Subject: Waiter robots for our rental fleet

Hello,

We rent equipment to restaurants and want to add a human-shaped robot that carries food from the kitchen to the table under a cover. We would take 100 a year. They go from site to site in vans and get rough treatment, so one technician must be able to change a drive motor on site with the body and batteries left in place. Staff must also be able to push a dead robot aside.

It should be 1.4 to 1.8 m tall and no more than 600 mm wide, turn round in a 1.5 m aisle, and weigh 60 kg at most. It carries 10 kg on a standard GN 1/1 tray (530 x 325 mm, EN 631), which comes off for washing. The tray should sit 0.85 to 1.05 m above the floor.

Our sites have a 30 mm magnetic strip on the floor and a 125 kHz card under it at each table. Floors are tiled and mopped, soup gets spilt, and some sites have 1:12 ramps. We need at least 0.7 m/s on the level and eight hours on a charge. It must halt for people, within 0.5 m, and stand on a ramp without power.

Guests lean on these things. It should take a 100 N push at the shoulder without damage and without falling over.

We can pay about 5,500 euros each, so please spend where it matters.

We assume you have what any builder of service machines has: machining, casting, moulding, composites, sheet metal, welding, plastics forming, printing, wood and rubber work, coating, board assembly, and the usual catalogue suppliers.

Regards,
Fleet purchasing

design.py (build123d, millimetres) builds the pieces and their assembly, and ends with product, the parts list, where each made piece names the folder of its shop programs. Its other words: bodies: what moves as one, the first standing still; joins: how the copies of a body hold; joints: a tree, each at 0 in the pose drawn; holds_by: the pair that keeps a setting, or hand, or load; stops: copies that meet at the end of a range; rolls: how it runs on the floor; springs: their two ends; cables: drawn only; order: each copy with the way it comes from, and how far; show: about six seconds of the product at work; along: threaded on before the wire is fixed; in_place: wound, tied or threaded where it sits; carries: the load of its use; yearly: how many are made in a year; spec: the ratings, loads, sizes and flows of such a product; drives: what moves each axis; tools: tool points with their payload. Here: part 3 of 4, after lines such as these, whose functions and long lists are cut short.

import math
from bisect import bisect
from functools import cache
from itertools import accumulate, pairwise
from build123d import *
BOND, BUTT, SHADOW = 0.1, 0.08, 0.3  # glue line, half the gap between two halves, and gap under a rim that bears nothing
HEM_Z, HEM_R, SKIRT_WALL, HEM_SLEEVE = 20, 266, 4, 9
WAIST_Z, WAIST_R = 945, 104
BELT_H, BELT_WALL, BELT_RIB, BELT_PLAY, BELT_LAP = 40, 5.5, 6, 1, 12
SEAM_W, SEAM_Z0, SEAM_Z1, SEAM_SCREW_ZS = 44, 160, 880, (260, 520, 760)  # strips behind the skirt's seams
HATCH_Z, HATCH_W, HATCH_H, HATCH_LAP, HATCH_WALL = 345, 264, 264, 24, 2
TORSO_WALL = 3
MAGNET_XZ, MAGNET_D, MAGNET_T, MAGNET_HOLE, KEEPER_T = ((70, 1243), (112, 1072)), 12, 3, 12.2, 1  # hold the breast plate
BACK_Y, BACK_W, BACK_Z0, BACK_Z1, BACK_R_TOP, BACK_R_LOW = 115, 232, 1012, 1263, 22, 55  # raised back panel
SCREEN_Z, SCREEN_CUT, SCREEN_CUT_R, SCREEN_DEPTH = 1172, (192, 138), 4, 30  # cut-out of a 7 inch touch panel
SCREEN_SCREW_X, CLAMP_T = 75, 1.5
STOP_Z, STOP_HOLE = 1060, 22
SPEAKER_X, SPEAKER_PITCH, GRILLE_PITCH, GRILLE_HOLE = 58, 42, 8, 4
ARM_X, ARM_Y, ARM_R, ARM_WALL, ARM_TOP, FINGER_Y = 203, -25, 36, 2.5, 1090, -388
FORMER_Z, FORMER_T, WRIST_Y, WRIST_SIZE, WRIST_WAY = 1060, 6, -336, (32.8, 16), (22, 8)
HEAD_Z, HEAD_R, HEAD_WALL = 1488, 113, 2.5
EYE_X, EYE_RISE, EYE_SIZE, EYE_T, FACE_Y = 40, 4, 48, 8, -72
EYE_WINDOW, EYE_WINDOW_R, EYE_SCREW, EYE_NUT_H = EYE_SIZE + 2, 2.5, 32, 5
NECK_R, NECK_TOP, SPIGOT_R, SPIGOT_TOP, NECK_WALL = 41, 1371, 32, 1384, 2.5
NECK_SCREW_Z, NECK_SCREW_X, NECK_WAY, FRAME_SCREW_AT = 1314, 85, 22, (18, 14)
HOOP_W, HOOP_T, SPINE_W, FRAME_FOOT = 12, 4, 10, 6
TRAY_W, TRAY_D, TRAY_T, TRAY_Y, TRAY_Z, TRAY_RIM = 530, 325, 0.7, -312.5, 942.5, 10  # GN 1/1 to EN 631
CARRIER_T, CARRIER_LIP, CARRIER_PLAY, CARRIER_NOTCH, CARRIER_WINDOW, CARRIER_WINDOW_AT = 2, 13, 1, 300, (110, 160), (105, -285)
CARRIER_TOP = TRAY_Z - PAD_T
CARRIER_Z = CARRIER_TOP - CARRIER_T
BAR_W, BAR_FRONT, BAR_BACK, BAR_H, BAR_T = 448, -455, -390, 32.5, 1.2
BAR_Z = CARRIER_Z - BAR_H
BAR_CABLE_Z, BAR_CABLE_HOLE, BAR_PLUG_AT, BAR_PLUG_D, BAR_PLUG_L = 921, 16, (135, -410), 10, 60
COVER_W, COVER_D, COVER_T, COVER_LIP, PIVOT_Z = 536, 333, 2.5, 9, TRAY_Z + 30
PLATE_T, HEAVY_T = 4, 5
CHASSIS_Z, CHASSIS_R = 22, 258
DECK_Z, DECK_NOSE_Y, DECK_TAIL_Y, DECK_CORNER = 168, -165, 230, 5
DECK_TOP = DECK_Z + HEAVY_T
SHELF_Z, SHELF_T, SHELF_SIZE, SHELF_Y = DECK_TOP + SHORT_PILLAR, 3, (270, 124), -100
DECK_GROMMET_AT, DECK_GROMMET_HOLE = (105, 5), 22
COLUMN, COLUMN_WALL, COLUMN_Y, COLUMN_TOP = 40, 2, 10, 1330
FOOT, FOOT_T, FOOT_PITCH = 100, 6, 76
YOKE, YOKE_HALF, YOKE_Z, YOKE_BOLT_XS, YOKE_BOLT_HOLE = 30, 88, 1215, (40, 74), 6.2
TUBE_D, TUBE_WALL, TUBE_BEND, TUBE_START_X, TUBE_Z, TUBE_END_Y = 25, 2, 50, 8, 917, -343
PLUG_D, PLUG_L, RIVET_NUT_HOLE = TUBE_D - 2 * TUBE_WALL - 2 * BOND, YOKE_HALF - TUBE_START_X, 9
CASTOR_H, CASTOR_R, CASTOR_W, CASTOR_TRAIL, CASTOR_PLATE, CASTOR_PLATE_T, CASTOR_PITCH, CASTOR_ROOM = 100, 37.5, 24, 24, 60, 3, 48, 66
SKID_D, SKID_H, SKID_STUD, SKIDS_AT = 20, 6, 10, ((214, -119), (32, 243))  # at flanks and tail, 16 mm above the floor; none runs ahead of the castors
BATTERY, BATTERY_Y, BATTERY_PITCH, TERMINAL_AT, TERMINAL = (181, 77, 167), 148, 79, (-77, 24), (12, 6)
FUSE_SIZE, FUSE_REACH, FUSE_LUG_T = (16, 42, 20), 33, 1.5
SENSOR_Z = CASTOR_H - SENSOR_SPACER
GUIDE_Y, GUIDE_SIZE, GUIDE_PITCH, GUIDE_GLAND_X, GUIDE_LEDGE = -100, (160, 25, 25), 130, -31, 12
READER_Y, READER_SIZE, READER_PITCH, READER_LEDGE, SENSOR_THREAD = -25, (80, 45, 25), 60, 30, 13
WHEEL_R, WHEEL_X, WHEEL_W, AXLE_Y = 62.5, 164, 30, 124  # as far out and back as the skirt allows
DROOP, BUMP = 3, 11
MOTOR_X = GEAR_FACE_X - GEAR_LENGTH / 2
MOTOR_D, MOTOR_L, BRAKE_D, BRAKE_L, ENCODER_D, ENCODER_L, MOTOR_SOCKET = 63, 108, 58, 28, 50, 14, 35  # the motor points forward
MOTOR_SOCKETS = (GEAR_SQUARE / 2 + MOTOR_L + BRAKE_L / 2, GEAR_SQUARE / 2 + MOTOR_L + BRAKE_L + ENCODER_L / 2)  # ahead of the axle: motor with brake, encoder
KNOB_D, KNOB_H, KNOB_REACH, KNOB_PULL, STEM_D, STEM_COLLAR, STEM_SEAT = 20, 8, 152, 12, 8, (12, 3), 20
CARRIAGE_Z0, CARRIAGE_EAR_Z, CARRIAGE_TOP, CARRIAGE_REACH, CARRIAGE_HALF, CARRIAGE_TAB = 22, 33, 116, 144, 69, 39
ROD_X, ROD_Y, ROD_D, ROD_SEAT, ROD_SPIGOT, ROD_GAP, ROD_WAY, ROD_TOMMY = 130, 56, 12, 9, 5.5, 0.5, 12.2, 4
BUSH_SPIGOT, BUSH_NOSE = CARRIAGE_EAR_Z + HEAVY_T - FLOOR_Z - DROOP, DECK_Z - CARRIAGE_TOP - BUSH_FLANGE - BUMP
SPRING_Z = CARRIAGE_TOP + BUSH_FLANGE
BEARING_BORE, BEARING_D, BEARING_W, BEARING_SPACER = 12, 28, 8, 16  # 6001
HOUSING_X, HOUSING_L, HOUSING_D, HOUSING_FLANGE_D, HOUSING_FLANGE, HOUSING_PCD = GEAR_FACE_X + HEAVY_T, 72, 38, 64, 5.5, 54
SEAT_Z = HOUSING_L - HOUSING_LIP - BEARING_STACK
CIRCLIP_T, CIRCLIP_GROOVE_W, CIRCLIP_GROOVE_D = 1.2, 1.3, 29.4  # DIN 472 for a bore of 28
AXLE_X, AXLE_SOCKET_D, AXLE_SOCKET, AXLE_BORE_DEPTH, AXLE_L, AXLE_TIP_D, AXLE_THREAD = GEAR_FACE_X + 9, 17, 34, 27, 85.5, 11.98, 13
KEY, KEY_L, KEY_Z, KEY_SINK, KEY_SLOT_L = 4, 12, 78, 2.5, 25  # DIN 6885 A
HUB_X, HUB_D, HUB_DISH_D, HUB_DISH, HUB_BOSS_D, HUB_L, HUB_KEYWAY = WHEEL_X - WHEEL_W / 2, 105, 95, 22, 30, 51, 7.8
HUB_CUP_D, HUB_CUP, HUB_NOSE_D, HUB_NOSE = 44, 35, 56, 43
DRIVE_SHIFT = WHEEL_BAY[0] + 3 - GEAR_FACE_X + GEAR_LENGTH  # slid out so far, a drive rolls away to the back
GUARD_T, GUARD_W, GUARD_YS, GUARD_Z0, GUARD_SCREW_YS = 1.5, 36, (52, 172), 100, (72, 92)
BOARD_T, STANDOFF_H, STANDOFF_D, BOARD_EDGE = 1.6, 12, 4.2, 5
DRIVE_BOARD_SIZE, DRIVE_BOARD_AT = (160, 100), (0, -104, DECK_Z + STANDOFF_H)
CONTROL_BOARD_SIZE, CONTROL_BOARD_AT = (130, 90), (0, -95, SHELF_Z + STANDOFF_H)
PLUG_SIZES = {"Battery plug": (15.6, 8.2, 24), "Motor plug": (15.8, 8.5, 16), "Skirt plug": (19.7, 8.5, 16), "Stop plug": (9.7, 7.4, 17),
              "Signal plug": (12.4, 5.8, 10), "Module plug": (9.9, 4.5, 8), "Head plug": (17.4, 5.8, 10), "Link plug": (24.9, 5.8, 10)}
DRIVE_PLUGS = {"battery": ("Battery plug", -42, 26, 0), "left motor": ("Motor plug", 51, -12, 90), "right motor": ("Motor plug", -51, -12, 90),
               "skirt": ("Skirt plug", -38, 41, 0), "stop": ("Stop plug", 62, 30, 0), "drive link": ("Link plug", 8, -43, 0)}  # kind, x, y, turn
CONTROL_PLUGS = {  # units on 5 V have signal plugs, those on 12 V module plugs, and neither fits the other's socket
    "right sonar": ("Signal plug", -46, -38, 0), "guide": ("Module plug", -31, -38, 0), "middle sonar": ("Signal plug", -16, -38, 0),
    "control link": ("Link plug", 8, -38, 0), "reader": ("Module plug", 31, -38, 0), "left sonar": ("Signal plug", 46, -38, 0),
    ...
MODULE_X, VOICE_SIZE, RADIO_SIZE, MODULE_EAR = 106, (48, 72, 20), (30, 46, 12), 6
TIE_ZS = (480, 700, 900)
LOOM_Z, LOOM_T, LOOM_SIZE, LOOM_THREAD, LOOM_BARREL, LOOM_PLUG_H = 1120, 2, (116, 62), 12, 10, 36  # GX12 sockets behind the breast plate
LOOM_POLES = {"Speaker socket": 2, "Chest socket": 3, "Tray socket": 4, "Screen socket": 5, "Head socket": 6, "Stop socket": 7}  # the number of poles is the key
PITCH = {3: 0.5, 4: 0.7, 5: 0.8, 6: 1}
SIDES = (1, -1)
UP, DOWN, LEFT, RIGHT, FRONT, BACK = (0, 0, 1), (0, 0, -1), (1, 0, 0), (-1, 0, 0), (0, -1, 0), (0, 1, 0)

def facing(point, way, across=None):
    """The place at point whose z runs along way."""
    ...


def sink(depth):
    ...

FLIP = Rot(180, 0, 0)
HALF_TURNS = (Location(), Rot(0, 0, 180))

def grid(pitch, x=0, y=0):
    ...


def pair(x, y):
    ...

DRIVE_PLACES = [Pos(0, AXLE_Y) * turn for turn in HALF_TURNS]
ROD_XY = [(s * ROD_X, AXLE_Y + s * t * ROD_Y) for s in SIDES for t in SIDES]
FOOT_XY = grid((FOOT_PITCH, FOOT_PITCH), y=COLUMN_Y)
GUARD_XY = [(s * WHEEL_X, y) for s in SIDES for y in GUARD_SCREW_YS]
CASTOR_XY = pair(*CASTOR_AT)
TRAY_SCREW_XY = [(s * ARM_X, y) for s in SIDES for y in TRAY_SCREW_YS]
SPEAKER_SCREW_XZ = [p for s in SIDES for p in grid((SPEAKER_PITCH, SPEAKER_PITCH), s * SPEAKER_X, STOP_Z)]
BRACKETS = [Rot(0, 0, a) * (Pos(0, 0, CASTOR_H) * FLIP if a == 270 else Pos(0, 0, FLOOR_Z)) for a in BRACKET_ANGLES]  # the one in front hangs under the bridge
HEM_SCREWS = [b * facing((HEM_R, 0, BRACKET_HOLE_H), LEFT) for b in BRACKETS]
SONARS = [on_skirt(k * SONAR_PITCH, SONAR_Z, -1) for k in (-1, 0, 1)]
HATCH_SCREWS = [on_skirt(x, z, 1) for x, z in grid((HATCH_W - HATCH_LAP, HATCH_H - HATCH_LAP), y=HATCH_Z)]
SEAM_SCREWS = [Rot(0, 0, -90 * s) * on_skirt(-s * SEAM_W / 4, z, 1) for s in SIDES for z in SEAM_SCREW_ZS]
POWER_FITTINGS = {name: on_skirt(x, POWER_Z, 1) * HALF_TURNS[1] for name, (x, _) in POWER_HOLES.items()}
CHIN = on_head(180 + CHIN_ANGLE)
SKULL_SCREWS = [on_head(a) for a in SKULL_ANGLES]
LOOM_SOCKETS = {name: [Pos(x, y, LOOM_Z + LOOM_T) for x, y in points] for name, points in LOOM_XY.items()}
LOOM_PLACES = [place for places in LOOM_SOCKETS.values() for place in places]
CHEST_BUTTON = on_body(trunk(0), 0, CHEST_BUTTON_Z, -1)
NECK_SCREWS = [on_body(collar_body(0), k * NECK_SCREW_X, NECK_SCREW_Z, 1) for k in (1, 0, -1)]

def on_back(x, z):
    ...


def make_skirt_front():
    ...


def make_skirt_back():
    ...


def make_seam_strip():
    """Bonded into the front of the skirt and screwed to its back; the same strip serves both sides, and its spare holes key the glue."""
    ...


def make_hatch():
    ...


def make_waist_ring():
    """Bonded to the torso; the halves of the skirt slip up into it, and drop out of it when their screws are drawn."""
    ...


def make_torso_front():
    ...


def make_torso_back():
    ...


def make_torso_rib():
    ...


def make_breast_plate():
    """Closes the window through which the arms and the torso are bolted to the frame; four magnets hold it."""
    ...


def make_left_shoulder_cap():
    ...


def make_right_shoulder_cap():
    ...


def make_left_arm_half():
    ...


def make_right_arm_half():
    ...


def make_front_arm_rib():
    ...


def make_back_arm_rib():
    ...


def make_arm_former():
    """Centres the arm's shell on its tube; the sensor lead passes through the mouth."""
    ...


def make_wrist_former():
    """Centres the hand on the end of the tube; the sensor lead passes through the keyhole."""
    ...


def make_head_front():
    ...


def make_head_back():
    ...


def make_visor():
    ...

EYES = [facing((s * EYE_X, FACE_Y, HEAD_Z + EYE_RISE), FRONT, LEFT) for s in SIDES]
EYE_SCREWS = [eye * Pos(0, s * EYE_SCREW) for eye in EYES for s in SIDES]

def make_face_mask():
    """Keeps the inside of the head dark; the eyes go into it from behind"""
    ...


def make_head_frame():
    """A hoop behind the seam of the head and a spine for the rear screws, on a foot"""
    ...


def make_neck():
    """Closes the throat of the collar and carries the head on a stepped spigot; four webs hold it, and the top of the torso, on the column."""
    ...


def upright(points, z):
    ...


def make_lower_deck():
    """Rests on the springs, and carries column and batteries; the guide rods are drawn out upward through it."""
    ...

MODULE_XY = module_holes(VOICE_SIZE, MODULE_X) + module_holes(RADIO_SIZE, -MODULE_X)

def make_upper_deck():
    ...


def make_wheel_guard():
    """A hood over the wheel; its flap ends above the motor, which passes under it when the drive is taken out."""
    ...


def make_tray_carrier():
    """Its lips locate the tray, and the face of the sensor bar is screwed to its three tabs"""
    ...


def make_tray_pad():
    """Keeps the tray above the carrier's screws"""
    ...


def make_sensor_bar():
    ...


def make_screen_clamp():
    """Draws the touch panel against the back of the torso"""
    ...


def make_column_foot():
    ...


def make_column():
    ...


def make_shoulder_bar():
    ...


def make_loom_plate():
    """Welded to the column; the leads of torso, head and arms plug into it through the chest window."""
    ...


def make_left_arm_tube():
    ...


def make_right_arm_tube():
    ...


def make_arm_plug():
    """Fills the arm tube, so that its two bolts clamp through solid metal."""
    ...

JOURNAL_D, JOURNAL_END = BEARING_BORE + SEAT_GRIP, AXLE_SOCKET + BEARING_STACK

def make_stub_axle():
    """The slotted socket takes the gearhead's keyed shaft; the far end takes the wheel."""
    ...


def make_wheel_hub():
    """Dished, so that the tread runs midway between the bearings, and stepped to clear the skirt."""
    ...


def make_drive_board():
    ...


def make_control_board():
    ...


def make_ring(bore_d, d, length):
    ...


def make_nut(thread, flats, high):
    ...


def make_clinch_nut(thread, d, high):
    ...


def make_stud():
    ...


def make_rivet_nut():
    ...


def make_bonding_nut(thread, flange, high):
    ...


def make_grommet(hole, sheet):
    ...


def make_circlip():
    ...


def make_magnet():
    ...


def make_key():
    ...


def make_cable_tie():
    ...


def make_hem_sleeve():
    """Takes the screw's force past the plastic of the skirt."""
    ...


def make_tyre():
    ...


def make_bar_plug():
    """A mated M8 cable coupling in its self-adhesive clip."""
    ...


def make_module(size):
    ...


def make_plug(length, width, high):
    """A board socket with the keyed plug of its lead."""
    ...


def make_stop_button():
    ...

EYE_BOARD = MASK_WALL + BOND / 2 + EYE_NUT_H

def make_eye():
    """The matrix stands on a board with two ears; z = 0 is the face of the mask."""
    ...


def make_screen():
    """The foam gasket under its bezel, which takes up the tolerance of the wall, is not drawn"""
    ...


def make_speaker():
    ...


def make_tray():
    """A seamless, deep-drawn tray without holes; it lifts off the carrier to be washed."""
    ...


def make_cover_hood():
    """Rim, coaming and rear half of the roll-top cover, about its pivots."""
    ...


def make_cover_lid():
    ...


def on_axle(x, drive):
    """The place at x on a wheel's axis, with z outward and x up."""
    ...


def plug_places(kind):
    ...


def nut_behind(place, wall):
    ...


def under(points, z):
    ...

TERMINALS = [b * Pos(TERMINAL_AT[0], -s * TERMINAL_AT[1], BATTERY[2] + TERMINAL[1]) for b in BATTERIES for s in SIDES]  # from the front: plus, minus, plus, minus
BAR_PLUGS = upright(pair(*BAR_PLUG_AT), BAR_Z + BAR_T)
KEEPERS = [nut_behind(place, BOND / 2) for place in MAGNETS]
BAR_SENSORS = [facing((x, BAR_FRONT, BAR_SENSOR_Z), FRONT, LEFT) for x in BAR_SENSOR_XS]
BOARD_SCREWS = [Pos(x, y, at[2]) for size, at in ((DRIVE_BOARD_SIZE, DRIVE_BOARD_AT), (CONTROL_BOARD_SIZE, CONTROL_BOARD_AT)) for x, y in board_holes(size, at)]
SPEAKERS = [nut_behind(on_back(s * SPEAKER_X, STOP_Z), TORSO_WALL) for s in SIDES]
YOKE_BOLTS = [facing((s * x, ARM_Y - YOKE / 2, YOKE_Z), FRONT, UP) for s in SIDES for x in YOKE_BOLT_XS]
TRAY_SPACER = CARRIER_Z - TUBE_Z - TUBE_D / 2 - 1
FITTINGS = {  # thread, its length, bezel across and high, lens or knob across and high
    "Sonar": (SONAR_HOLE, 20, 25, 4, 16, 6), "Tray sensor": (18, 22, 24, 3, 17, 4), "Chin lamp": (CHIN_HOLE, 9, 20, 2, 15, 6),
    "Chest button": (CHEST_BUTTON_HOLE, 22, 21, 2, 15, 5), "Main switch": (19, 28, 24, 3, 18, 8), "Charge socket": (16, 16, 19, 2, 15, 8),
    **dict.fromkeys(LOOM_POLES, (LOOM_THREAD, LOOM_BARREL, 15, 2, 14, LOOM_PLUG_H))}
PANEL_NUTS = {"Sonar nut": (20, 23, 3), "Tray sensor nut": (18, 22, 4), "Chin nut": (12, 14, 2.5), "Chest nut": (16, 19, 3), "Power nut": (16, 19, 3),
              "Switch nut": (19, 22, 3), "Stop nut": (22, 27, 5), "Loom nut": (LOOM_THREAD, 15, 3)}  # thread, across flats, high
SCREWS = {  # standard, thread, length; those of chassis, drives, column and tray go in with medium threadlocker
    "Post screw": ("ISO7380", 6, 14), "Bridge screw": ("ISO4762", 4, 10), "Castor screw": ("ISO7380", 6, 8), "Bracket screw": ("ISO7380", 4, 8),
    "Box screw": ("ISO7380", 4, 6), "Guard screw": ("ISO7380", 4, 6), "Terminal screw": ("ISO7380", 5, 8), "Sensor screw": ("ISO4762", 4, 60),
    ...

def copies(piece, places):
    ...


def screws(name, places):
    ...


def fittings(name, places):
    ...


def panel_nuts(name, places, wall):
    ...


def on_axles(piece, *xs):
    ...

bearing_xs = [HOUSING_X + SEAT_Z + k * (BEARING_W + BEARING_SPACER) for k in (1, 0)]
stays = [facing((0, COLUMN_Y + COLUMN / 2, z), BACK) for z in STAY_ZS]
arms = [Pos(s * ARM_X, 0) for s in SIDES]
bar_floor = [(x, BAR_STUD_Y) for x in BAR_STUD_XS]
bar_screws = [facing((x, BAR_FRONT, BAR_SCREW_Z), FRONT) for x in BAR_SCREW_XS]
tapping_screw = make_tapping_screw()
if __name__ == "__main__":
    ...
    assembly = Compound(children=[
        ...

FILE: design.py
        *on_axles(make_ring(17.7, BEARING_D, BEARING_W), *bearing_xs),  # Bearing outer ring
        *on_axles(make_ring(BEARING_BORE, 17.1, BEARING_W), *bearing_xs),  # Bearing inner ring
        *on_axles(make_ring(12.1, 16, BEARING_SPACER), bearing_xs[1] + BEARING_W),  # Bearing spacer
        *on_axles(make_circlip(), HOUSING_X + SEAT_Z - CIRCLIP_T),  # Circlip
        *on_axles(make_stub_axle(), AXLE_X),  # Stub axle
        *on_axles(make_ring(12.1, 16, HUB_X + HUB_CUP - AXLE_X - JOURNAL_END), AXLE_X + JOURNAL_END),  # Wheel spacer
        *copies(make_key(), [on_axle(AXLE_X + KEY_Z, drive) * Pos(BEARING_BORE / 2 - KEY_SINK, 0) for drive in DRIVE_PLACES]),  # Key
        *on_axles(make_wheel_hub(), HUB_X),  # Wheel hub
        *on_axles(make_tyre(), HUB_X),  # Tyre
        *on_axles(make_ring(5.3, 20, 1.5), HUB_X + HUB_L),  # Wheel washer
        *screws("Wheel screw", [on_axle(HUB_X + HUB_L + 1.5, drive) for drive in DRIVE_PLACES]),  # Wheel screw

        Location() * make_lower_deck(),  # Lower deck-1
        *copies(make_clinch_nut(6, 11, 4), under(FOOT_XY, DECK_Z)),  # Deck nut
        *copies(make_grommet(DECK_GROMMET_HOLE, HEAVY_T), upright(pair(*DECK_GROMMET_AT), DECK_Z)),  # Deck grommet
        *copies(make_wheel_guard(), upright(pair(WHEEL_X, 0), 0)),  # Wheel guard
        *screws("Guard screw", upright(GUARD_XY, DECK_TOP + GUARD_T)),  # Guard screw
        Location() * make_upper_deck(),  # Upper deck-1
        *copies(make_ring(3, STANDOFF_D, STANDOFF_H), [p * sink(STANDOFF_H) for p in BOARD_SCREWS]),  # Standoff
        Pos(DRIVE_BOARD_AT) * make_drive_board(),  # Drive board-1
        Pos(CONTROL_BOARD_AT) * make_control_board(),  # Control board-1
        *screws("Board screw", [p * Pos(0, 0, BOARD_T) for p in BOARD_SCREWS]),  # Board screw
        *copies(make_plug(*PLUG_SIZES["Battery plug"]), plug_places("Battery plug")),  # Battery plug
        *copies(make_plug(*PLUG_SIZES["Motor plug"]), plug_places("Motor plug")),  # Motor plug
        *copies(make_plug(*PLUG_SIZES["Skirt plug"]), plug_places("Skirt plug")),  # Skirt plug
        *copies(make_plug(*PLUG_SIZES["Stop plug"]), plug_places("Stop plug")),  # Stop plug
        *copies(make_plug(*PLUG_SIZES["Module plug"]), plug_places("Module plug")),  # Module plug
        *copies(make_plug(*PLUG_SIZES["Signal plug"]), plug_places("Signal plug")),  # Signal plug
        *copies(make_plug(*PLUG_SIZES["Head plug"]), plug_places("Head plug")),  # Head plug
        *copies(make_plug(*PLUG_SIZES["Link plug"]), plug_places("Link plug")),  # Link plug
        Pos(MODULE_X, SHELF_Y, SHELF_Z + SHELF_T) * make_module(VOICE_SIZE),  # Voice module-1
        Pos(-MODULE_X, SHELF_Y, SHELF_Z + SHELF_T) * make_module(RADIO_SIZE),  # Radio receiver-1
        *screws("Module screw", upright(MODULE_XY, SHELF_Z + SHELF_T + 3)),  # Module screw

        Location() * make_column_foot(),  # Column foot-1
        Location() * make_column(),  # Column-1
        Location() * make_shoulder_bar(),  # Shoulder bar-1
        Location() * make_loom_plate(),  # Loom plate-1
        *fittings("Speaker socket", LOOM_SOCKETS["Speaker socket"]),  # Speaker socket
        *fittings("Chest socket", LOOM_SOCKETS["Chest socket"]),  # Chest socket
        *fittings("Tray socket", LOOM_SOCKETS["Tray socket"]),  # Tray socket
        *fittings("Screen socket", LOOM_SOCKETS["Screen socket"]),  # Screen socket
        *fittings("Head socket", LOOM_SOCKETS["Head socket"]),  # Head socket
        *fittings("Stop socket", LOOM_SOCKETS["Stop socket"]),  # Stop socket
        *panel_nuts("Loom nut", LOOM_PLACES, LOOM_T),  # Loom nut
        *screws("Foot screw", upright(FOOT_XY, DECK_TOP + FOOT_T)),  # Foot screw
        *copies(make_cable_tie(), [Pos(0, COLUMN_Y, z) for z in TIE_ZS]),  # Cable tie

        Location() * make_skirt_front(),  # Skirt front-1
        Location() * make_skirt_back(),  # Skirt back-1
        *copies(make_seam_strip(), HALF_TURNS),  # Seam strip
        *copies(make_bonding_nut(4, 16, 6), [nut_behind(p, 2 * SKIRT_WALL + BOND + 0.18) for p in SEAM_SCREWS]),  # Seam nut
        *screws("Seam screw", SEAM_SCREWS),  # Seam screw
        *copies(make_hem_sleeve(), HEM_SCREWS),  # Hem sleeve
        *screws("Hem screw", [p * Pos(0, 0, 1) for p in HEM_SCREWS]),  # Hem screw
        *fittings("Sonar", SONARS),  # Sonar
        *panel_nuts("Sonar nut", SONARS, SKIRT_WALL + 0.35),  # Sonar nut
        *fittings("Main switch", [POWER_FITTINGS["Main switch"]]),  # Main switch
        *fittings("Charge socket", [POWER_FITTINGS["Charge socket"]]),  # Charge socket
        *panel_nuts("Power nut", [POWER_FITTINGS["Charge socket"]], SKIRT_WALL + 0.25),  # Power nut
        *panel_nuts("Switch nut", [POWER_FITTINGS["Main switch"]], SKIRT_WALL + 0.3),  # Switch nut
        Location() * make_hatch(),  # Hatch-1
        *copies(make_bonding_nut(4, 16, 6), [nut_behind(p, SKIRT_WALL + 0.12) for p in HATCH_SCREWS]),  # Hatch nut
        *screws("Hatch screw", [p * Pos(0, 0, BOND + HATCH_WALL) for p in HATCH_SCREWS]),  # Hatch screw
        Pos(0, 0, WAIST_Z) * make_waist_ring(),  # Waist ring-1

        Location() * make_torso_front(),  # Torso front-1
        Location() * make_torso_back(),  # Torso back-1
        *copies(make_torso_rib(), HALF_TURNS),  # Torso rib
        *screws("Stay bolt", [nut_behind(p, COLUMN_WALL) for p in stays]),  # Stay bolt
        Location() * make_breast_plate(),  # Breast plate-1
        *copies(make_ring(5.3, 10, KEEPER_T), KEEPERS),  # Keeper

        *copies(make_magnet(), [place * Pos(0, 0, KEEPER_T) for place in KEEPERS]),  # Magnet
        *fittings("Chest button", [CHEST_BUTTON]),  # Chest button
        *panel_nuts("Chest nut", [CHEST_BUTTON], TORSO_WALL + 0.5),  # Chest nut
        on_back(0, SCREEN_Z) * make_screen(),  # Touch panel-1
        Location() * make_screen_clamp(),  # Screen clamp-1
        *screws("Screen screw", [nut_behind(on_back(s * SCREEN_SCREW_X, SCREEN_Z), SCREEN_DEPTH + CLAMP_T) for s in SIDES]),  # Screen screw
        on_back(0, STOP_Z) * make_stop_button(),  # Stop button-1
        *panel_nuts("Stop nut", [on_back(0, STOP_Z)], TORSO_WALL),  # Stop nut
        *copies(make_speaker(), SPEAKERS),  # Speaker
        *screws("Speaker screw", [on_back(x, z) for x, z in SPEAKER_SCREW_XZ]),  # Speaker screw

        Location() * make_left_arm_tube(),  # Left arm tube-1
        Location() * make_right_arm_tube(),  # Right arm tube-1
        *copies(make_arm_plug(), [facing((s * TUBE_START_X, ARM_Y, YOKE_Z), (s, 0, 0), BACK) for s in SIDES]),  # Arm plug
        *screws("Arm bolt", YOKE_BOLTS),  # Arm bolt
        *copies(make_nut(6, 10, 7), [nut_behind(p, YOKE) for p in YOKE_BOLTS]),  # Arm nut
        *copies(make_arm_former(), [arm * Pos(0, ARM_Y, FORMER_Z) * turn for arm, turn in zip(arms, HALF_TURNS)]),  # Arm former
        *copies(make_wrist_former(), [facing((s * ARM_X, WRIST_Y, TUBE_Z), FRONT, (s, 0, 0)) for s in SIDES]),  # Wrist former
        *copies(make_front_arm_rib(), arms),  # Front arm rib
        *copies(make_back_arm_rib(), arms),  # Back arm rib
        *copies(make_left_arm_half(), arms),  # Left arm half
        *copies(make_right_arm_half(), arms),  # Right arm half
        Location() * make_left_shoulder_cap(),  # Left shoulder cap-1
        Location() * make_right_shoulder_cap(),  # Right shoulder cap-1

        *copies(make_rivet_nut(), upright(TRAY_SCREW_XY, TUBE_Z + TUBE_D / 2)),  # Rivet nut
        *copies(make_ring(6.4, 13, TRAY_SPACER), upright(TRAY_SCREW_XY, CARRIER_Z - TRAY_SPACER)),  # Tray spacer
        Location() * make_tray_carrier(),  # Tray carrier-1
        *screws("Tray screw", upright(TRAY_SCREW_XY, CARRIER_TOP)),  # Tray screw
        *copies(make_tray_pad(), [Pos(k * ARM_X, TRAY_Y, CARRIER_TOP) for k in (1, 0, -1)]),  # Tray pad
        Pos(0, TRAY_Y, TRAY_Z) * make_tray(),  # Tray-1
        *copies(make_stud(), under(bar_floor, CARRIER_TOP)),  # Bar stud
        *copies(make_nut(5, 8, 4.7), upright(bar_floor, BAR_Z + BAR_T) + under(bar_floor, BAR_Z)),  # Bar nut
        *copies(make_clinch_nut(3, 6.3, 1.5), [nut_behind(p, BAR_T + CARRIER_T) for p in bar_screws]),  # Tab nut
        Location() * make_sensor_bar(),  # Sensor bar-1
        *screws("Bar screw", bar_screws),  # Bar screw
        *fittings("Tray sensor", BAR_SENSORS),  # Tray sensor
        *panel_nuts("Tray sensor nut", BAR_SENSORS, BAR_T),  # Tray sensor nut
        *copies(make_bar_plug(), BAR_PLUGS),  # Bar plug
        *copies(make_grommet(BAR_CABLE_HOLE, BAR_T), [facing((s * ARM_X, BAR_BACK, BAR_CABLE_Z), FRONT) for s in SIDES]),  # Bar grommet
        Pos(0, TRAY_Y, PIVOT_Z) * make_cover_hood(),  # Cover hood-1
        Pos(0, TRAY_Y, PIVOT_Z) * make_cover_lid(),  # Cover lid-1

        Location() * make_neck(),  # Neck-1
        Location() * make_head_frame(),  # Head frame-1
        Location() * make_face_mask(),  # Face mask-1
        *copies(make_eye(), EYES),  # Eye
        *copies(make_bonding_nut(3, 12, EYE_NUT_H), [nut_behind(p, EYE_BOARD - EYE_NUT_H) for p in EYE_SCREWS]),  # Eye nut
        *screws("Eye screw", [nut_behind(p, EYE_BOARD + BOARD_T) for p in EYE_SCREWS]),  # Eye screw
        Location() * make_head_front(),  # Head front-1
        Location() * make_visor(),  # Visor-1
        *fittings("Chin lamp", [CHIN]),  # Chin lamp
        *panel_nuts("Chin nut", [CHIN], HEAD_WALL + 0.3),  # Chin nut
        Location() * make_head_back(),  # Head back-1
        *copies(tapping_screw, upright(pair(*FRAME_SCREW_AT), SPIGOT_TOP + FRAME_FOOT) + SKULL_SCREWS + NECK_SCREWS),  # Head screw
    ])


# ================================================================ cables
def lead(d, colour, *corners, moves=None):
    """A cable through corners, bent round each at four diameters; with moves, its first point belongs to that body."""
    points = [Vector(c) for c in corners]
    ways = [(b - a).normalized() for a, b in pairwise(points)]
    through = [(points[0], ways[0])]
    for corner, (a, b) in zip(points[1:], pairwise(ways)):
        setback = 4 * d * math.tan(math.radians(a.get_angle(b) / 2))
        through += [(corner - a * setback, a), (corner + b * setback, b)]
    through.append((points[-1], ways[-1]))
    through = through[:1] + [b for a, b in pairwise(through) if (b[0] - a[0]).length > 1]
    return {"d": d, "finish": f"{colour} rubber",
            "through": [[moves if moves and k == 0 else "frame", [round(v, 2) for v in p], [round(v, 3) for v in way]] for k, (p, way) in enumerate(through)]}


def socket(name, rise, x=0):
    """The first two corners of a lead that leaves a board's plug upward."""
    at, plugs = (DRIVE_BOARD_AT, DRIVE_PLUGS) if name in DRIVE_PLUGS else (CONTROL_BOARD_AT, CONTROL_PLUGS)
    kind, px, py, _ = plugs[name]
    top = Vector(at) + Vector(px + x, py, BOARD_T + PLUG_SIZES[kind][2])
    return [top, Vector(top.X, top.Y, rise)]


def tail(place, length, run, x=0):
    """The last two corners of a lead that ends on the tags of a fitting."""
    return [(place * Pos(x, 0, -length - 4 - run)).position, (place * Pos(x, 0, -length - 4)).position]


def power_tail(name, run, x=0):
    return tail(POWER_FITTINGS[name], FITTINGS[name][1], run, x)


def terminal(k, rise):
    at = TERMINALS[k].position
    return [at, (at.X, at.Y, rise)]


def climb(side, y, z0, z1):
    """The run of one lead of the loom beside the column."""
    return [(side * (COLUMN / 2 + 3), y, z0), (side * (COLUMN / 2 + 3), y, z1)]


def riser(d, colour, start, side, y, name, k=0):
    """A lead of the trunk: from the base, up the column, to the tags of its socket in the loom plate."""
    return lead(d, colour, *start, *climb(side, y, 410, 980), (side * 26, -18, 1025), *tail(LOOM_SOCKETS[name][k], LOOM_BARREL, 40))


def loom_plug(name, rise, k=0):
    """The first two corners of a lead that leaves a plug on the loom plate."""
    return [(LOOM_SOCKETS[name][k] * Pos(0, 0, LOOM_PLUG_H + up)).position for up in (0, rise)]


def drive_leads(side, name):
    """Motor with brake, and encoder; they unplug at the motor's outer side, and their level runs under the deck flex with the sprung carriage."""
    (gx, gy), carriage, plug = DECK_GROMMET_AT, f"{name} carriage", socket(f"{name} motor", 226)
    face, out = side * (MOTOR_X + MOTOR_SOCKET), side * (MOTOR_X + MOTOR_SOCKET + 24)
    motor, encoder = (AXLE_Y - ahead for ahead in MOTOR_SOCKETS)
    return [lead(5, "red", (face, motor, WHEEL_R), (out, motor, WHEEL_R), (out, motor, 132), (side * gx, gy - 4, 132), (side * gx, gy - 4, 226),
                 (side * (gx + 8), plug[0].Y, 226), *plug[::-1], moves=carriage),
            lead(3.5, "grey", (face, encoder, WHEEL_R), (out + side * 12, encoder, WHEEL_R), (out + side * 12, encoder + 30, 146), (side * gx, gy + 4, 146), (side * gx, gy + 4, 310),
                 *socket(f"{name} encoder", 310)[::-1], moves=carriage)]


def tray_leads(k, name):
    """Up the column; from the loom plate down one arm and out of the hand to the coupling in the bar; from there to the two sensors."""
    side, length = SIDES[k], FITTINGS["Tray sensor"][1]
    beside, outer, inner = side * (ARM_X - TUBE_D / 2 - 4), BAR_SENSORS[3 if side > 0 else 0], BAR_SENSORS[2 if side > 0 else 1]
    near, far = ((BAR_PLUGS[k] * Pos(s * side * BAR_PLUG_L / 2, 0, BAR_PLUG_D / 2 + 1)).position for s in SIDES)
    return [riser(4, "black", socket(f"{name} tray", 320), side, -4, "Tray socket", k),
            lead(4, "black", *loom_plug("Tray socket", 24, k), (side * 110, ARM_Y - 10, 1196), (side * 160, ARM_Y - 10, 1196), (side * 184, ARM_Y - 11, 1196),
                 (beside, ARM_Y, 1150), (beside, ARM_Y, 955), (beside, ARM_Y - 38, TUBE_Z), (beside, TUBE_END_Y - 4, TUBE_Z),
                 (side * ARM_X, FINGER_Y + 12, BAR_CABLE_Z), (side * ARM_X, near.Y, BAR_CABLE_Z), near),
            lead(3, "black", far, *tail(inner, length, 16)),
            lead(3, "black", *tail(inner, length, 13, 2 * side)[::-1], *tail(outer, length, 13))]


def floor_lead(name, gland, out, rise):
    """From under the bridge to the place out, up between its ledges and the motors, and round the nose of the deck."""
    plug, low = socket(name, 312), CASTOR_H - 16
    return lead(4, "grey", (*gland, SENSOR_Z + 10), (*gland, low), (*out, low), (*out, rise), (plug[0].X, DECK_NOSE_Y - 12, rise),
                (plug[0].X, DECK_NOSE_Y - 12, 312), *plug[::-1])


def sonar_lead(name, place):
    ends, plug = tail(place, FITTINGS["Sonar"][1], 20), socket(name, 325)
    return lead(3.5, "black", *plug, (ends[0].X, ends[0].Y, 325), *ends)


def speaker_leads(k):
    side = SIDES[k]
    x, top = MODULE_X + 8 * side, SHELF_Z + SHELF_T + VOICE_SIZE[2]
    return [riser(4, "white", [(x, SHELF_Y + 28, top), (x, SHELF_Y + 28, 335), (side * 45, -35, 345)], side, 24, "Speaker socket", k),
            lead(4, "white", *loom_plug("Speaker socket", 20, k), (side * 80, -55, 1178), (side * 80, 10, STOP_Z + 30), (side * SPEAKER_X, 50, STOP_Z),
                 (SPEAKERS[k] * Pos(0, 0, 22)).position)]


def module_lead(name, side, size):
    x, plug = side * (MODULE_X - 6), socket(name, 302)
    return lead(3.5, "grey", *plug, (x, plug[0].Y, 302), (x, plug[0].Y, SHELF_Z + SHELF_T + size[2]))


def cables():
    """Supply rails
    24 V, 9 A peak: two 12 V 20 Ah blocks in series, a 10 A fuse on the plus terminal, battery plug of the drive board; from there through the
    skirt plug to the main switch and back; 1.5 mm2.
    Charging, 2 A: the socket reaches the battery through a 3 A fuse and a diode, so its pins are dead; the charger's plug grounds the third pin,
    which drops the relays.
    24 V motor rail, 7.8 A peak: through two relays in series, each with its own contact in the stop button. The first closes on the controller's run
    output and fills the rail through 22 ohm; the second bridges that resistor once the rail is up.
    24 V brakes, 0.5 A: through the second poles of both relays, a 1 A fuse of their own between these, and the motor leads. Whichever relay drops,
    or if that fuse blows, springs set both brakes; the freewheel knobs then free the wheels without current.
    The controller reads the rail and the stop button, so that its firmware, which is not part of this design, can find a welded contact and end the shift at 21 V.
    12 V, 2 A: converter on the drive board, link lead to the control board; for touch panel, voice module, guide sensor and card reader.
    5 V, 2 A: converter on the control board; for the controller, encoders, sonars, tray sensors, radio, chest button, eyes and chin lamp.
    Each motor has one H-bridge of 40 milliohm, limited to 3.9 A; a fault in either bridge drops the second relay, and so sets the brakes.
    Every other unit has a plug on the control board; the two tray sensors of a side share one,
    the speakers hang on the voice module, the second eye on the first eye and the chin lamp on the second.
    The trunk is tied to the column and ends at the loom plate; torso, head and arms plug in there, and the sensor bar at the hands.
    Leads are drawn taut; those of skirt, torso and head are 300 mm longer, those at the hands 80 mm, to be plugged with the cover held off
    """
    eye_tails, fuse = [tail(eye, EYE_BOARD + 5, 20) for eye in EYES], (TERMINALS[0] * Pos(0, -FUSE_REACH, FUSE_SIZE[2] / 2)).position
    return [
        lead(3.4, "red", *terminal(1, 380), *terminal(2, 380)[::-1]),
        lead(3.4, "red", fuse, fuse + Vector(0, -30), (-50, -10, 234), *socket("battery", 234, 3.6)[::-1]),
        lead(3.4, "black", *terminal(3, 395), (fuse.X, 30, 395), (-60, -10, 238), *socket("battery", 238, -3.6)[::-1]),
        *(lead(3.4, "red", *power_tail("Main switch", 30, 2 * s)[::-1], (-122 + 2 * s, 110, 220), (-70 + 2 * s, -10, 220), *socket("skirt", 220, 6 + 2 * s)[::-1]) for s in SIDES),
        lead(5, "black", *power_tail("Charge socket", 30)[::-1], (-132, 90, 222), (-80, -10, 222), *socket("skirt", 222, -4)[::-1]),
        *drive_leads(1, "left"), *drive_leads(-1, "right"),
        lead(5, "grey", *socket("drive link", 222), (8, DECK_NOSE_Y - 24, 222), (8, DECK_NOSE_Y - 24, 306), *socket("control link", 306)[::-1]),
        floor_lead("guide", (GUIDE_GLAND_X, GUIDE_Y), (GUIDE_GLAND_X + 4, GUIDE_Y + 36), 130), floor_lead("reader", (0, READER_Y), (25, READER_Y - 24), 130),
        *(sonar_lead(f"{name} sonar", place) for name, place in zip(("right", "middle", "left"), SONARS)),
        module_lead("voice", 1, VOICE_SIZE), module_lead("radio", -1, RADIO_SIZE),
        *speaker_leads(0), *speaker_leads(1), *tray_leads(0, "left"), *tray_leads(1, "right"),
        riser(4, "yellow", [*socket("stop", 222), (34, -22, 222), (34, -22, 300)], 1, 15, "Stop socket"),
        lead(4, "yellow", *loom_plug("Stop socket", 22), (36, 0, 1180), (36, 30, STOP_Z), *tail(on_back(0, STOP_Z), 36, 20)),
        riser(4, "grey", socket("screen", 320), -1, 6, "Screen socket"),
        lead(4, "grey", *loom_plug("Screen socket", 22), (-40, 5, 1180), (-40, 50, SCREEN_Z - 45), (-40, BACK_Y - SCREEN_DEPTH, SCREEN_Z - 45)),
        riser(3.5, "black", [*socket("chest", 330), (-32, -22, 362)], -1, 15, "Chest socket"),
        lead(3.5, "black", *loom_plug("Chest socket", 45), *tail(CHEST_BUTTON, FITTINGS["Chest button"][1], 16)),
        riser(4, "grey", [*socket("head", 330), (32, -22, 362)], 1, 6, "Head socket"),
        lead(4, "grey", *loom_plug("Head socket", 90), (0, -25, 1290), (0, -25, 1340), (0, 0, 1366), (0, 0, 1440), (EYE_X, -20, HEAD_Z + EYE_RISE), eye_tails[0][1]),
        lead(4, "grey", *tail(EYES[0], EYE_BOARD + 5, 20, -4)[::-1], *eye_tails[1]),
        *(lead(1.6, colour, *tail(EYES[1], EYE_BOARD + 5, 30, 4 + x)[::-1], *tail(CHIN, FITTINGS["Chin lamp"][1], 40, 2 * x)) for colour, x in (("green", 1), ("black", -1))),
    ]


# ================================================================ the product
WHITE, YELLOW, BLACK, STEEL, ZINC = "#f4f4f6 paint", "#f2e612 paint", "black plastic", "dark grey paint", "zinc steel"
MILD, STAINLESS, ALUMINIUM, SOFT_ALUMINIUM = "mild steel S235", "stainless steel 304", "aluminium 6061-T6", "aluminium 5052-H32"
MADE = {
    "Skirt front": ("ABS", WHITE), "Skirt back": ("ABS", WHITE), "Seam strip": ("ABS", "white plastic"), "Hatch": ("ABS", WHITE), "Waist ring": ("PETG", YELLOW),
    "Torso front": ("ABS", WHITE), "Torso back": ("ABS", WHITE), "Breast plate": ("ABS", YELLOW),
    "Left shoulder cap": ("ABS", YELLOW), "Right shoulder cap": ("ABS", YELLOW), "Left arm half": ("ABS", WHITE), "Right arm half": ("ABS", WHITE),
    **dict.fromkeys(("Torso rib", "Front arm rib", "Back arm rib"), ("ABS", "white plastic")),
    "Arm former": ("ABS", "white plastic"), "Wrist former": ("ABS", "white plastic"), "Neck": ("PETG", YELLOW), "Head frame": ("PETG", BLACK), "Face mask": ("ABS", BLACK),
    "Head front": ("ABS", WHITE), "Head back": ("ABS", WHITE), "Visor": ("acrylic", "#141014 clear"),
    "Chassis": (MILD, STEEL), "Lower deck": (MILD, ZINC), "Upper deck": (SOFT_ALUMINIUM, "aluminium"), "Front bridge": (MILD, ZINC), "Rod plate": (MILD, ZINC),
    "Skirt bracket": (MILD, ZINC), "Carriage": (MILD, ZINC), "Wheel guard": (SOFT_ALUMINIUM, "aluminium"), "Battery box": (MILD, STEEL),
    "Battery mat": ("rubber", "black rubber"), "Tray pad": ("rubber", "black rubber"), "Screen clamp": (MILD, ZINC),
    "Tray carrier": (SOFT_ALUMINIUM, "aluminium"), "Sensor bar": (STAINLESS, "stainless steel"), "Loom plate": (MILD, STEEL),
    "Column foot": (MILD, STEEL), "Column": (MILD, STEEL), "Shoulder bar": (MILD, STEEL), "Left arm tube": (MILD, ZINC), "Right arm tube": (MILD, ZINC),
    "Guide rod": ("stainless steel 303", "stainless steel"), "Long pillar": (ALUMINIUM, "aluminium"), "Short pillar": (ALUMINIUM, "aluminium"), "Arm plug": (ALUMINIUM, "aluminium"),
    "Bush": ("acetal (POM)", "white plastic"), "Spring": ("spring steel", "blackened steel"), "Bearing housing": (ALUMINIUM, "aluminium"),
    "Stub axle": ("steel C45", "blackened steel"), "Wheel hub": (ALUMINIUM, "aluminium"),
    "Drive board": ("FR4", "green plastic"), "Control board": ("FR4", "green plastic")}


def thread(d, z0, z1, at=(0, 0), male=False, pitch=None):
    return {"male": male, "d": d, "pitch": pitch or PITCH[d], "from": [*at, z0], "to": [*at, z1]}


def unit(name, material, finish, grams, *threads, **more):
    return {"bought": name, "material": material, "finish": finish, "grams": grams, **({"threads": list(threads)} if threads else {}), **more}


def panel_unit(piece, name, finish, grams):
    d, length = FITTINGS[piece][:2]
    return unit(name, "PA6", finish, grams, thread(d, 0, -length, male=True, pitch=1))


def named(piece, *numbers):
    return [f"{piece}-{n}" for n in numbers]


def run(piece, first, last):
    return named(piece, *range(first, last + 1))


def nth(piece, k, each=1):
    """The copies of a piece that belong to the k-th of several like units."""
    return run(piece, k * each + 1, (k + 1) * each)


def put(names, way=UP, travel=40):
    names = [names] if isinstance(names, str) else names
    return {"put": names, "from": [round(v, 4) for v in way], "travel": travel}


def put_each(names, places, travel=40):
    """Each copy along the z of its place."""
    return [put(name, Plane(place).z_dir, travel) for name, place in zip(names, places)]


def group(name, first, *steps):
    return {"group": name, "steps": [{"put": [first] if isinstance(first, str) else first}, *steps]}


def joined(how, piece, others):
    return [[piece, other, how] for other in others]


def drive_steps(k, name):
    """A drive is built on the bench, rolled in under the finished frame from behind and pinned by its rods; it comes out the same way."""
    out, inward = (LEFT, RIGHT) if k == 0 else (RIGHT, LEFT)
    bushes = nth("Bush", k, 4)
    outer, inner = nth("Bearing outer ring", k, 2), nth("Bearing inner ring", k, 2)
    return [
        group(f"{name} bearing unit", nth("Bearing housing", k), put([outer[0], inner[0]], inward, 90), put(nth("Bearing spacer", k), inward, 80),
              put([outer[1], inner[1]], inward, 70), put(nth("Circlip", k), inward, 60), put(nth("Stub axle", k), inward, 110)),
        group(f"{name} wheel", nth("Wheel hub", k), put(nth("Tyre", k), inward)),
        group(f"{name} drive", nth("Carriage", k), {"put": bushes[1::2], "path": [[0, 0, BUSH_SPIGOT + 3], [SIDES[k] * 40, 0, 0]]}, put(bushes[::2]),
              put(nth("Bush clip", k, 4), DOWN, 10),
              put(nth("Gearmotor", k) + nth("Gearmotor shaft", k) + nth("Freewheel knob", k), inward, 60), put(nth("Gearmotor screw", k, 4), inward, 100),
              put(f"@{name} bearing unit", out, 60), put(nth("Housing screw", k, 4), out, 80), put(nth("Wheel spacer", k), out),
              put(nth("Key", k), UP, 20), put(f"@{name} wheel", out, 70), put(nth("Wheel washer", k), out), put(nth("Wheel screw", k), out),
              put(nth("Spring", k, 2), UP, 60)),
        {"put": [f"@{name} drive"], "path": [[SIDES[k] * DRIVE_SHIFT, 0, 0], [0, CHASSIS_R + 50, 0]]},
        group(f"{name} rods", nth("Rod plate", k), put(nth("Guide rod", k, 2), DOWN), put(run("Post screw", 21 + 2 * k, 22 + 2 * k))),
        put(f"@{name} rods", UP, 160), put(nth("Rod plate screw", k, 2))]


def bridge_steps():
    castors = [step for k in (0, 1) for step in (put([f"Castor {part}-{k + 1}" for part in ("plate", "fork", "wheel")], DOWN, 110), put(nth("Castor screw", k, 4), DOWN, 110))]
    return [group("bridge", "Front bridge-1", *castors, put(run("Sensor spacer", 1, 4), DOWN), put(["Guide sensor-1", "Card reader-1"], DOWN), put(run("Sensor screw", 1, 4), UP, 70)),
            put("@bridge", UP, 110), put(run("Bridge screw", 1, 4))]


def bracket_steps(k):
    way = Plane(BRACKETS[k]).z_dir
    return [group(f"bracket {k + 1}", nth("Skirt bracket", k), *put_each(nth("Bracket nut", k), [HEM_SCREWS[k] * FLIP], 10)),
            put(f"@bracket {k + 1}", way), put(nth("Bracket screw", k, 2), way)]


def skirt_steps(k, name):
    """A half slides in low, is lifted into the waist ring, and is screwed to three brackets."""
    places = HEM_SCREWS[3 * k:3 * k + 3]
    return [{"put": [f"@{name}"], "path": [[0, 0, -BELT_LAP - 1], [0, SIDES[k] * (HEM_R + SEAM_W), 0]]},
            *put_each(nth("Hem sleeve", k, 3), places, 20), *put_each(nth("Hem screw", k, 3), places, 20)]


def arm_steps(k, name):
    out, inward = (LEFT, RIGHT) if k == 0 else (RIGHT, LEFT)
    return [group(f"{name} arm shell", nth("Left arm half", k), put(nth("Front arm rib", k) + nth("Back arm rib", k), RIGHT, 20)),
            group(f"{name} arm", f"{name.capitalize()} arm tube-1", put(nth("Arm plug", k), inward, PLUG_L + 10), put(nth("Rivet nut", k, 2)),
                  put(nth("Arm former", k), out, 60), put(nth("Wrist former", k), FRONT, 20), put(f"@{name} arm shell", LEFT, 60), put(nth("Right arm half", k), RIGHT, 60)),
            put(f"@{name} arm", out, 220), put(nth("Arm bolt", k, 2), FRONT, 160), put(nth("Arm nut", k, 2), BACK, 20),
            put(f"{name.capitalize()} shoulder cap-1", out, 140)]


def plugs_on(plugs, before=()):
    kinds = [plug[0] for plug in (*before, *plugs.values())]
    return [f"{kind}-{kinds[:k + 1].count(kind)}" for k, kind in enumerate(kinds)][len(before):]


DRIVE_PLUG_COPIES, CONTROL_PLUG_COPIES = plugs_on(DRIVE_PLUGS), plugs_on(CONTROL_PLUGS, tuple(DRIVE_PLUGS.values()))
GEARMOTOR = "geared DC motor 24 V 60 W, 80 mm right-angle bevel gearhead 20:1, 150 rpm, with spring brake 0.15 N m 24 V 6 W, freewheel knob with detent and Hall encoder"
CASTOR, COVER = "plate swivel castor 75 mm with rubber tread, 60 kg", "roll-top food cover GN 1/1"
DRIVES, SWIVELS = list(enumerate(("left", "right"))), list(enumerate(("front left", "front right")))
A2 = {"material": STAINLESS, "finish": "stainless steel"}  # fasteners that meet spilt food, or must not be magnetic

product = {
    "name": "Humanoid restaurant waiter robot",
    "yearly": 100,
    "pieces": {
        **{name: {"folder": name.lower().replace(" ", "_"), "material": material, "finish": finish} for name, (material, finish) in MADE.items()},
        **{name: {"bought": f"{standard} M{d}x{length}", **(A2 if name in ("Tray screw", "Bar screw", "Sensor screw", "Terminal screw") else {})} for name, (standard, d, length) in SCREWS.items()},
        **{name: unit(f"panel nut M{d} x 1", "brass C360", "chrome", round(0.0085 * high * (0.87 * flats ** 2 - 0.79 * d ** 2), 1), thread(d, 0, high, pitch=1))
           for name, (d, flats, high) in PANEL_NUTS.items()},
        "Head screw": {"bought": "TAPPING 3.5x16"}, "Arm nut": {"bought": "ISO7040 M6"}, "Bar nut": {"bought": "ISO4032 M5", **A2},
        "Deck nut": {"bought": "CLINCH M6"}, "Bracket nut": {"bought": "CLINCH M6"}, "Standoff": {"bought": "STANDOFF M3x12"},
        "Tab nut": {"bought": "CLINCH M3", **A2}, "Bar stud": {"bought": "STUD M5x60", **A2},
        "Magnet": {"bought": f"MAGNET {MAGNET_D}x{MAGNET_T}"}, "Keeper": {"bought": "ISO7089 M5"},
        "Bearing outer ring": {"bought": "BEARING 6001"}, "Bearing inner ring": {"bought": "BEARING 6001"},
        "Circlip": unit("internal circlip DIN 472 28 x 1.2", "spring steel", "blackened steel", 2, flexible=True),
        "Bush clip": unit("external circlip DIN 471 16 x 1", "spring steel", "blackened steel", 0.8, flexible=True),
        "Stay washer": unit("large washer ISO 7093 6.4 x 18 x 1.6", MILD, ZINC, 2.8),
        "Skid": unit("nylon glide 20 x 6 with stud M6 x 10", "PA6", BLACK, 4, thread(6, 0, SKID_STUD, male=True)),
        "Bearing spacer": unit("spacer ring 12 x 16 x 16", MILD, ZINC, 11),
        "Terminal boot": unit("battery terminal boot", "rubber", "red rubber", 1),
        "Key": unit("parallel key DIN 6885 A 4 x 4 x 12", "steel C45", "steel", 1.4),
        "Wheel spacer": unit("spacer ring 12 x 16 x 4", MILD, ZINC, 3),
        "Wheel washer": unit("mudguard washer 5.3 x 20 x 1.5", MILD, ZINC, 3.5),
        "Sensor spacer": unit("nylon spacer 4.3 x 12 x 45", "PA6", "white plastic", 5),
        "Tray spacer": unit("spacer 6.4 x 13 x 6", STAINLESS, "stainless steel", 5),
        "Rivet nut": unit("blind rivet nut M6", MILD, ZINC, 4, thread(6, 1, -12)),
        "Hem sleeve": unit("flanged sleeve 6.2 x 9 x 4.6", STAINLESS, "stainless steel", 2),
        **{name: unit("bonding nut M4, flange 16", STAINLESS, "stainless steel", 2.8, thread(4, 0, 6)) for name in ("Hatch nut", "Seam nut")},
        "Eye nut": unit("bonding nut M3, flange 12", STAINLESS, "stainless steel", 1.6, thread(3, 0, EYE_NUT_H)),
        "Deck grommet": unit("grommet for a 22 mm hole", "rubber", "black rubber", 2),
        "Bar grommet": unit("grommet for a 16 mm hole", "rubber", "black rubber", 1),
        "Cable tie": unit("cable tie 4.8 x 250", "PA6", BLACK, 1, flexible=True),
        "Battery strap": unit("hook-and-loop strap 25 x 800", "fabric", "grey fabric", 20),
        "Gearmotor": unit(GEARMOTOR, "aluminium A380", "#30343a paint", 2550), "Gearmotor shaft": unit(GEARMOTOR, "steel C45", "steel", 33),
        "Freewheel knob": unit(GEARMOTOR, "steel C45", "red paint", 65),
        "Tyre": unit("polyurethane tyre 125 x 30, bore 105", "TPU", "#c8641e rubber", 125),
        "Castor plate": unit(CASTOR, MILD, ZINC, 120), "Castor fork": unit(CASTOR, MILD, ZINC, 110), "Castor wheel": unit(CASTOR, "TPU", "grey rubber", 70),
        "Battery": unit("sealed lead-acid battery 12 V 20 Ah", "ABS", BLACK, 6000,
                        *(thread(5, BATTERY[2] + TERMINAL[1], BATTERY[2] + TERMINAL[1] - 10, (TERMINAL_AT[0], s * TERMINAL_AT[1])) for s in SIDES)),
        "Guide sensor": unit("magnetic guide sensor, 7 + 2 Hall elements, 12 V 0.6 W", ALUMINIUM, "blue paint", 160, *(thread(4, 0, -SENSOR_THREAD, p) for p in pair(GUIDE_PITCH / 2, 0))),
        "Card reader": unit("RFID floor card reader 125 kHz, 12 V 1 W", "ABS", BLACK, 110, *(thread(4, 0, -SENSOR_THREAD, p) for p in pair(READER_PITCH / 2, 0))),
        "Voice module": unit("MP3 voice module with 2 x 3 W amplifier, 12 V", "ABS", BLACK, 70),
        "Radio receiver": unit("433 MHz remote control receiver, 5 V 0.1 W", "ABS", "white plastic", 20),
        "Battery plug": unit("XT60 board socket with plug, 30 A", "PA6", "yellow plastic", 7),
        "Motor plug": unit("JST VH 4-pin socket with plug, 10 A", "PA6", "white plastic", 3),
        "Skirt plug": unit("JST VH 5-pin socket with plug, 10 A", "PA6", "white plastic", 3.5),
        "Stop plug": unit("Micro-Fit 4-pin socket with plug, 5 A", "PA6", BLACK, 2),
        "Module plug": unit("JST PH 4-pin socket with plug, 2 A", "PA6", "white plastic", 0.5),
        "Bar plug": unit("M8 4-pin cable coupling with adhesive clip, 3 A", "PA6", BLACK, 14),
        **{name: panel_unit(name, f"GX12 {poles}-pin socket with plug, 3 A", "chrome", 15) for name, poles in LOOM_POLES.items()},
        "Signal plug": unit("JST XH 4-pin socket with plug, 3 A", "PA6", "white plastic", 0.8),
        "Head plug": unit("JST XH 6-pin socket with plug, 3 A", "PA6", "white plastic", 1.1),
        "Link plug": unit("JST XH 9-pin socket with plug, 3 A", "PA6", "white plastic", 1.6),
        "Sonar": panel_unit("Sonar", "sealed ultrasonic sensor M20 x 1, 5 V 0.1 W", BLACK, 14),
        "Tray sensor": panel_unit("Tray sensor", "infrared obstacle sensor M18 x 1, 5 V 0.1 W", BLACK, 22),
        "Chin lamp": panel_unit("Chin lamp", "green LED indicator 12 mm, 5 V 0.1 W", "#3fae4a plastic", 6),
        "Chest button": panel_unit("Chest button", "push button 16 mm, 24 V 2 A", "#7a2030 plastic", 14),
        "Fuse holder": unit("battery-terminal fuse holder with 10 A blade fuse", "PA6", BLACK, 18),
        "Main switch": panel_unit("Main switch", "latching main switch 19 mm, 24 V 20 A", "chrome", 25),
        "Charge socket": panel_unit("Charge socket", "charge socket GX16 3-pin with shrouded contacts, 5 A", "chrome", 14),
        "Stop button": unit("emergency stop button 22 mm, latching, two normally closed contacts, 24 V 3 A", "PA6", "red plastic", 45, thread(STOP_HOLE, 0, -36, male=True, pitch=1)),
        "Eye": unit("red 8 x 8 LED matrix module 48 mm with driver, 5 V 1 W", "PC", "#e0202c plastic", 30),
        "Touch panel": unit("7 inch touch panel with gasket, 12 V 5 W", "ABS", BLACK, 550, *(thread(4, -SCREEN_DEPTH, 10 - SCREEN_DEPTH, p) for p in pair(SCREEN_SCREW_X, 0))),
        "Speaker": unit("loudspeaker 50 mm, 4 ohm 3 W", MILD, "black paint", 70, *(thread(3, 0, 5, p) for p in grid((SPEAKER_PITCH, SPEAKER_PITCH)))),
        "Tray": unit("seamless tray GN 1/1 x 10", STAINLESS, "stainless steel", 1000),
        "Cover hood": unit(COVER, "PC", "clear", 780), "Cover lid": unit(COVER, "PC", "clear", 460),
    },
    "bodies": {
        "frame": ["Chassis-1"],
        **{f"{name} carriage": [c for piece, each in (("Carriage", 1), ("Bush", 4), ("Bush clip", 4), ("Gearmotor", 1), ("Gearmotor screw", 4), ("Bearing housing", 1),
                                                      ("Housing screw", 4), ("Bearing outer ring", 2), ("Circlip", 1)) for c in nth(piece, k, each)] for k, name in DRIVES},
        **{f"{name} wheel": [c for piece, each in (("Stub axle", 1), ("Gearmotor shaft", 1), ("Bearing inner ring", 2), ("Bearing spacer", 1), ("Wheel spacer", 1), ("Key", 1),
                                                   ("Wheel hub", 1), ("Tyre", 1), ("Wheel washer", 1), ("Wheel screw", 1)) for c in nth(piece, k, each)] for k, name in DRIVES},
        **{f"{name} freewheel": nth("Freewheel knob", k) for k, name in DRIVES},
        **{f"{name} fork": nth("Castor fork", k) for k, name in SWIVELS},
        **{f"{name} castor wheel": nth("Castor wheel", k) for k, name in SWIVELS},
        "lid": ["Cover lid-1"],
    },
    "joins": [
        *(join for k, _ in DRIVES for join in (
            *joined("press", f"Carriage-{k + 1}", nth("Bush", k, 4)), *joined("press", f"Bearing housing-{k + 1}", nth("Bearing outer ring", k, 2)),
            *joined("press", f"Stub axle-{k + 1}", nth("Bearing inner ring", k, 2)), *joined("glue", f"Wheel hub-{k + 1}", nth("Tyre", k)))),
        # Nuts, standoffs and studs in sheet are self-clinching: the sheet flows into an undercut that isn't drawn
        *joined("press", "Lower deck-1", run("Deck nut", 1, 4) + run("Standoff", 1, 4)), *joined("press", "Upper deck-1", run("Standoff", 5, 8)),
        *([f"Skirt bracket-{n}", f"Bracket nut-{n}", "press"] for n in range(1, 7)),
        *joined("press", "Tray carrier-1", run("Bar stud", 1, 4) + run("Tab nut", 1, 3)),
        # Only the socket is soldered; the lead's plug, drawn as one piece with it, pulls off
        *joined("solder", "Drive board-1", DRIVE_PLUG_COPIES), *joined("solder", "Control board-1", CONTROL_PLUG_COPIES),
        # The boots stretch over the lugs that are bolted to the terminals
        ["Battery-1", "Terminal boot-1", "press"], *joined("press", "Battery-2", run("Terminal boot", 2, 3)),
        # Straps close by hook and loop, cable ties by their ratchet
        *joined("tie", "Column-1", run("Cable tie", 1, len(TIE_ZS))),
        *([f"Battery strap-{n}", other, "tie"] for n in (1, 2) for other in ("Battery-1", "Battery-2", "Lower deck-1")),
        *joined("weld", "Column-1", ["Column foot-1", "Shoulder bar-1", "Loom plate-1"]),  # MIG fillets
        *joined("glue", "Skirt front-1", run("Seam strip", 1, 2)), *([nut, "Skirt back-1", "glue"] for nut in run("Hatch nut", 1, 4)),
        *(join for k in (0, 1) for join in joined("glue", f"Seam strip-{k + 1}", nth("Seam nut", k, 3))),
        # Torso and arm halves are bonded over their ribs with a structural acrylic; the seams are then filled, flatted and blown in with the top coat
        *([rib, shell, "glue"] for rib in run("Torso rib", 1, 2) for shell in ("Torso front-1", "Torso back-1")),
        *joined("glue", "Torso front-1", ["Torso back-1", "Waist ring-1", *run("Magnet", 1, 4)]), ["Torso back-1", "Waist ring-1", "glue"],
        # The caps are bedded in silicone, which a knife parts when an arm must come off
        *joined("glue", "Torso front-1", ["Left shoulder cap-1", "Right shoulder cap-1"]),

        *joined("glue", "Breast plate-1", run("Keeper", 1, 4)), *([f"Magnet-{n}", f"Keeper-{n}", "magnet"] for n in range(1, 5)),
        *(join for k, name in DRIVES for join in (
            *([former, other, "glue"] for former in nth("Arm former", k) + nth("Wrist former", k)
              for other in (f"{name.capitalize()} arm tube-1", f"Left arm half-{k + 1}", f"Right arm half-{k + 1}")),
            *([f"{rib} arm rib-{k + 1}", f"{shell} arm half-{k + 1}", "glue"] for rib in ("Front", "Back") for shell in ("Left", "Right")),
            *joined("glue", f"Left arm half-{k + 1}", nth("Right arm half", k)), *joined("glue", f"{name.capitalize()} arm tube-1", nth("Arm plug", k)),
            # A rivet nut bulges behind the tube's wall when it is set; it is drawn straight
            *joined("crimp", f"{name.capitalize()} arm tube-1", nth("Rivet nut", k, 2)))),
        *joined("glue", "Tray carrier-1", run("Tray pad", 1, 3)), *joined("glue", "Sensor bar-1", run("Bar plug", 1, 2)),
        *joined("rests", "Tray-1", run("Tray pad", 1, 3)), ["Cover hood-1", "Tray-1", "rests"],
        *joined("glue", "Head front-1", ["Visor-1", "Head frame-1", "Neck-1"]), ["Visor-1", "Face mask-1", "glue"],
        *joined("glue", "Face mask-1", run("Eye nut", 1, 4)),
    ],
    "joints": [
        *({"name": f"{name} suspension", "type": "slide", "on": "frame", "moves": f"{name} carriage", "at": [SIDES[k] * ROD_X, AXLE_Y, CARRIAGE_TOP], "axis": UP, "range": [-DROOP, BUMP]} for k, name in DRIVES),
        *({"name": f"{name} wheel", "type": "hinge", "on": f"{name} carriage", "moves": f"{name} wheel", "at": [SIDES[k] * WHEEL_X, AXLE_Y, WHEEL_R], "axis": LEFT} for k, name in DRIVES),
        *({"name": f"{name} freewheel", "type": "slide", "on": f"{name} carriage", "moves": f"{name} freewheel", "at": [SIDES[k] * MOTOR_X, AXLE_Y + STEM_SEAT, WHEEL_R], "axis": BACK,
           "range": [0, KNOB_PULL], "holds_by": nth("Freewheel knob", k) + nth("Gearmotor", k)} for k, name in DRIVES),
        *({"name": f"{name} swivel", "type": "hinge", "on": "frame", "moves": f"{name} fork", "at": [*CASTOR_XY[k], CASTOR_H - 10], "axis": UP} for k, name in SWIVELS),
        *({"name": f"{name} castor wheel", "type": "hinge", "on": f"{name} fork", "moves": f"{name} castor wheel", "at": [CASTOR_XY[k][0], CASTOR_XY[k][1] + CASTOR_TRAIL, CASTOR_R], "axis": LEFT} for k, name in SWIVELS),
        {"name": "lid", "type": "hinge", "on": "frame", "moves": "lid", "at": [0, TRAY_Y, PIVOT_Z], "axis": RIGHT, "range": [0, 90], "holds_by": "hand"},
    ],
    "stops": [
        *({"joint": f"{name} suspension", "at": at, "between": [f"Bush-{4 * k + n}", other]} for k, name in DRIVES for at, n, other in ((BUMP, 1, "Lower deck-1"), (-DROOP, 2, "Chassis-1"))),
        *({"joint": f"{name} freewheel", "at": at, "between": nth("Freewheel knob", k) + nth("Gearmotor", k)} for k, name in DRIVES for at in (0, KNOB_PULL)),
        *({"joint": "lid", "at": at, "between": ["Cover lid-1", "Cover hood-1"]} for at in (0, 90)),
    ],
    "springs": [{"copy": f"Spring-{k + 1}", "from": [f"{'left' if x > 0 else 'right'} carriage", [x, y, SPRING_Z]], "to": ["frame", [x, y, DECK_Z]]} for k, (x, y) in enumerate(ROD_XY)],
    # The controller holds the wheels to 127 rpm, which is 0.83 m/s, and between the cards of a ramp to 61 rpm, which is 0.4 m/s. The motors give 0.19 N m at 3.3 A through gears of 80%; the peak is that at the bridges' 3.9 A.
    "drives": [{"joint": f"{name} wheel", "by": nth("Gearmotor", k) + nth("Gearmotor shaft", k), "rated": 3, "peak": 3.6, "speed": 760, "brake": True} for k, name in DRIVES],
    "rolls": {"along": FRONT, "wheels": [*([f"{name} wheel", f"Tyre-{k + 1}"] for k, name in DRIVES), *([f"{name} castor wheel", f"Castor wheel-{k + 1}"] for k, name in SWIVELS)]},
    "tools": [{"on": "Tray-1", "at": [0, TRAY_Y, TRAY_Z + TRAY_T], "payload_kg": 10}],
    "carries": [{"on": ["Tray-1"], "newtons": 100}],
    "cables": cables(),
    "order": [
        {"put": ["Chassis-1"]},
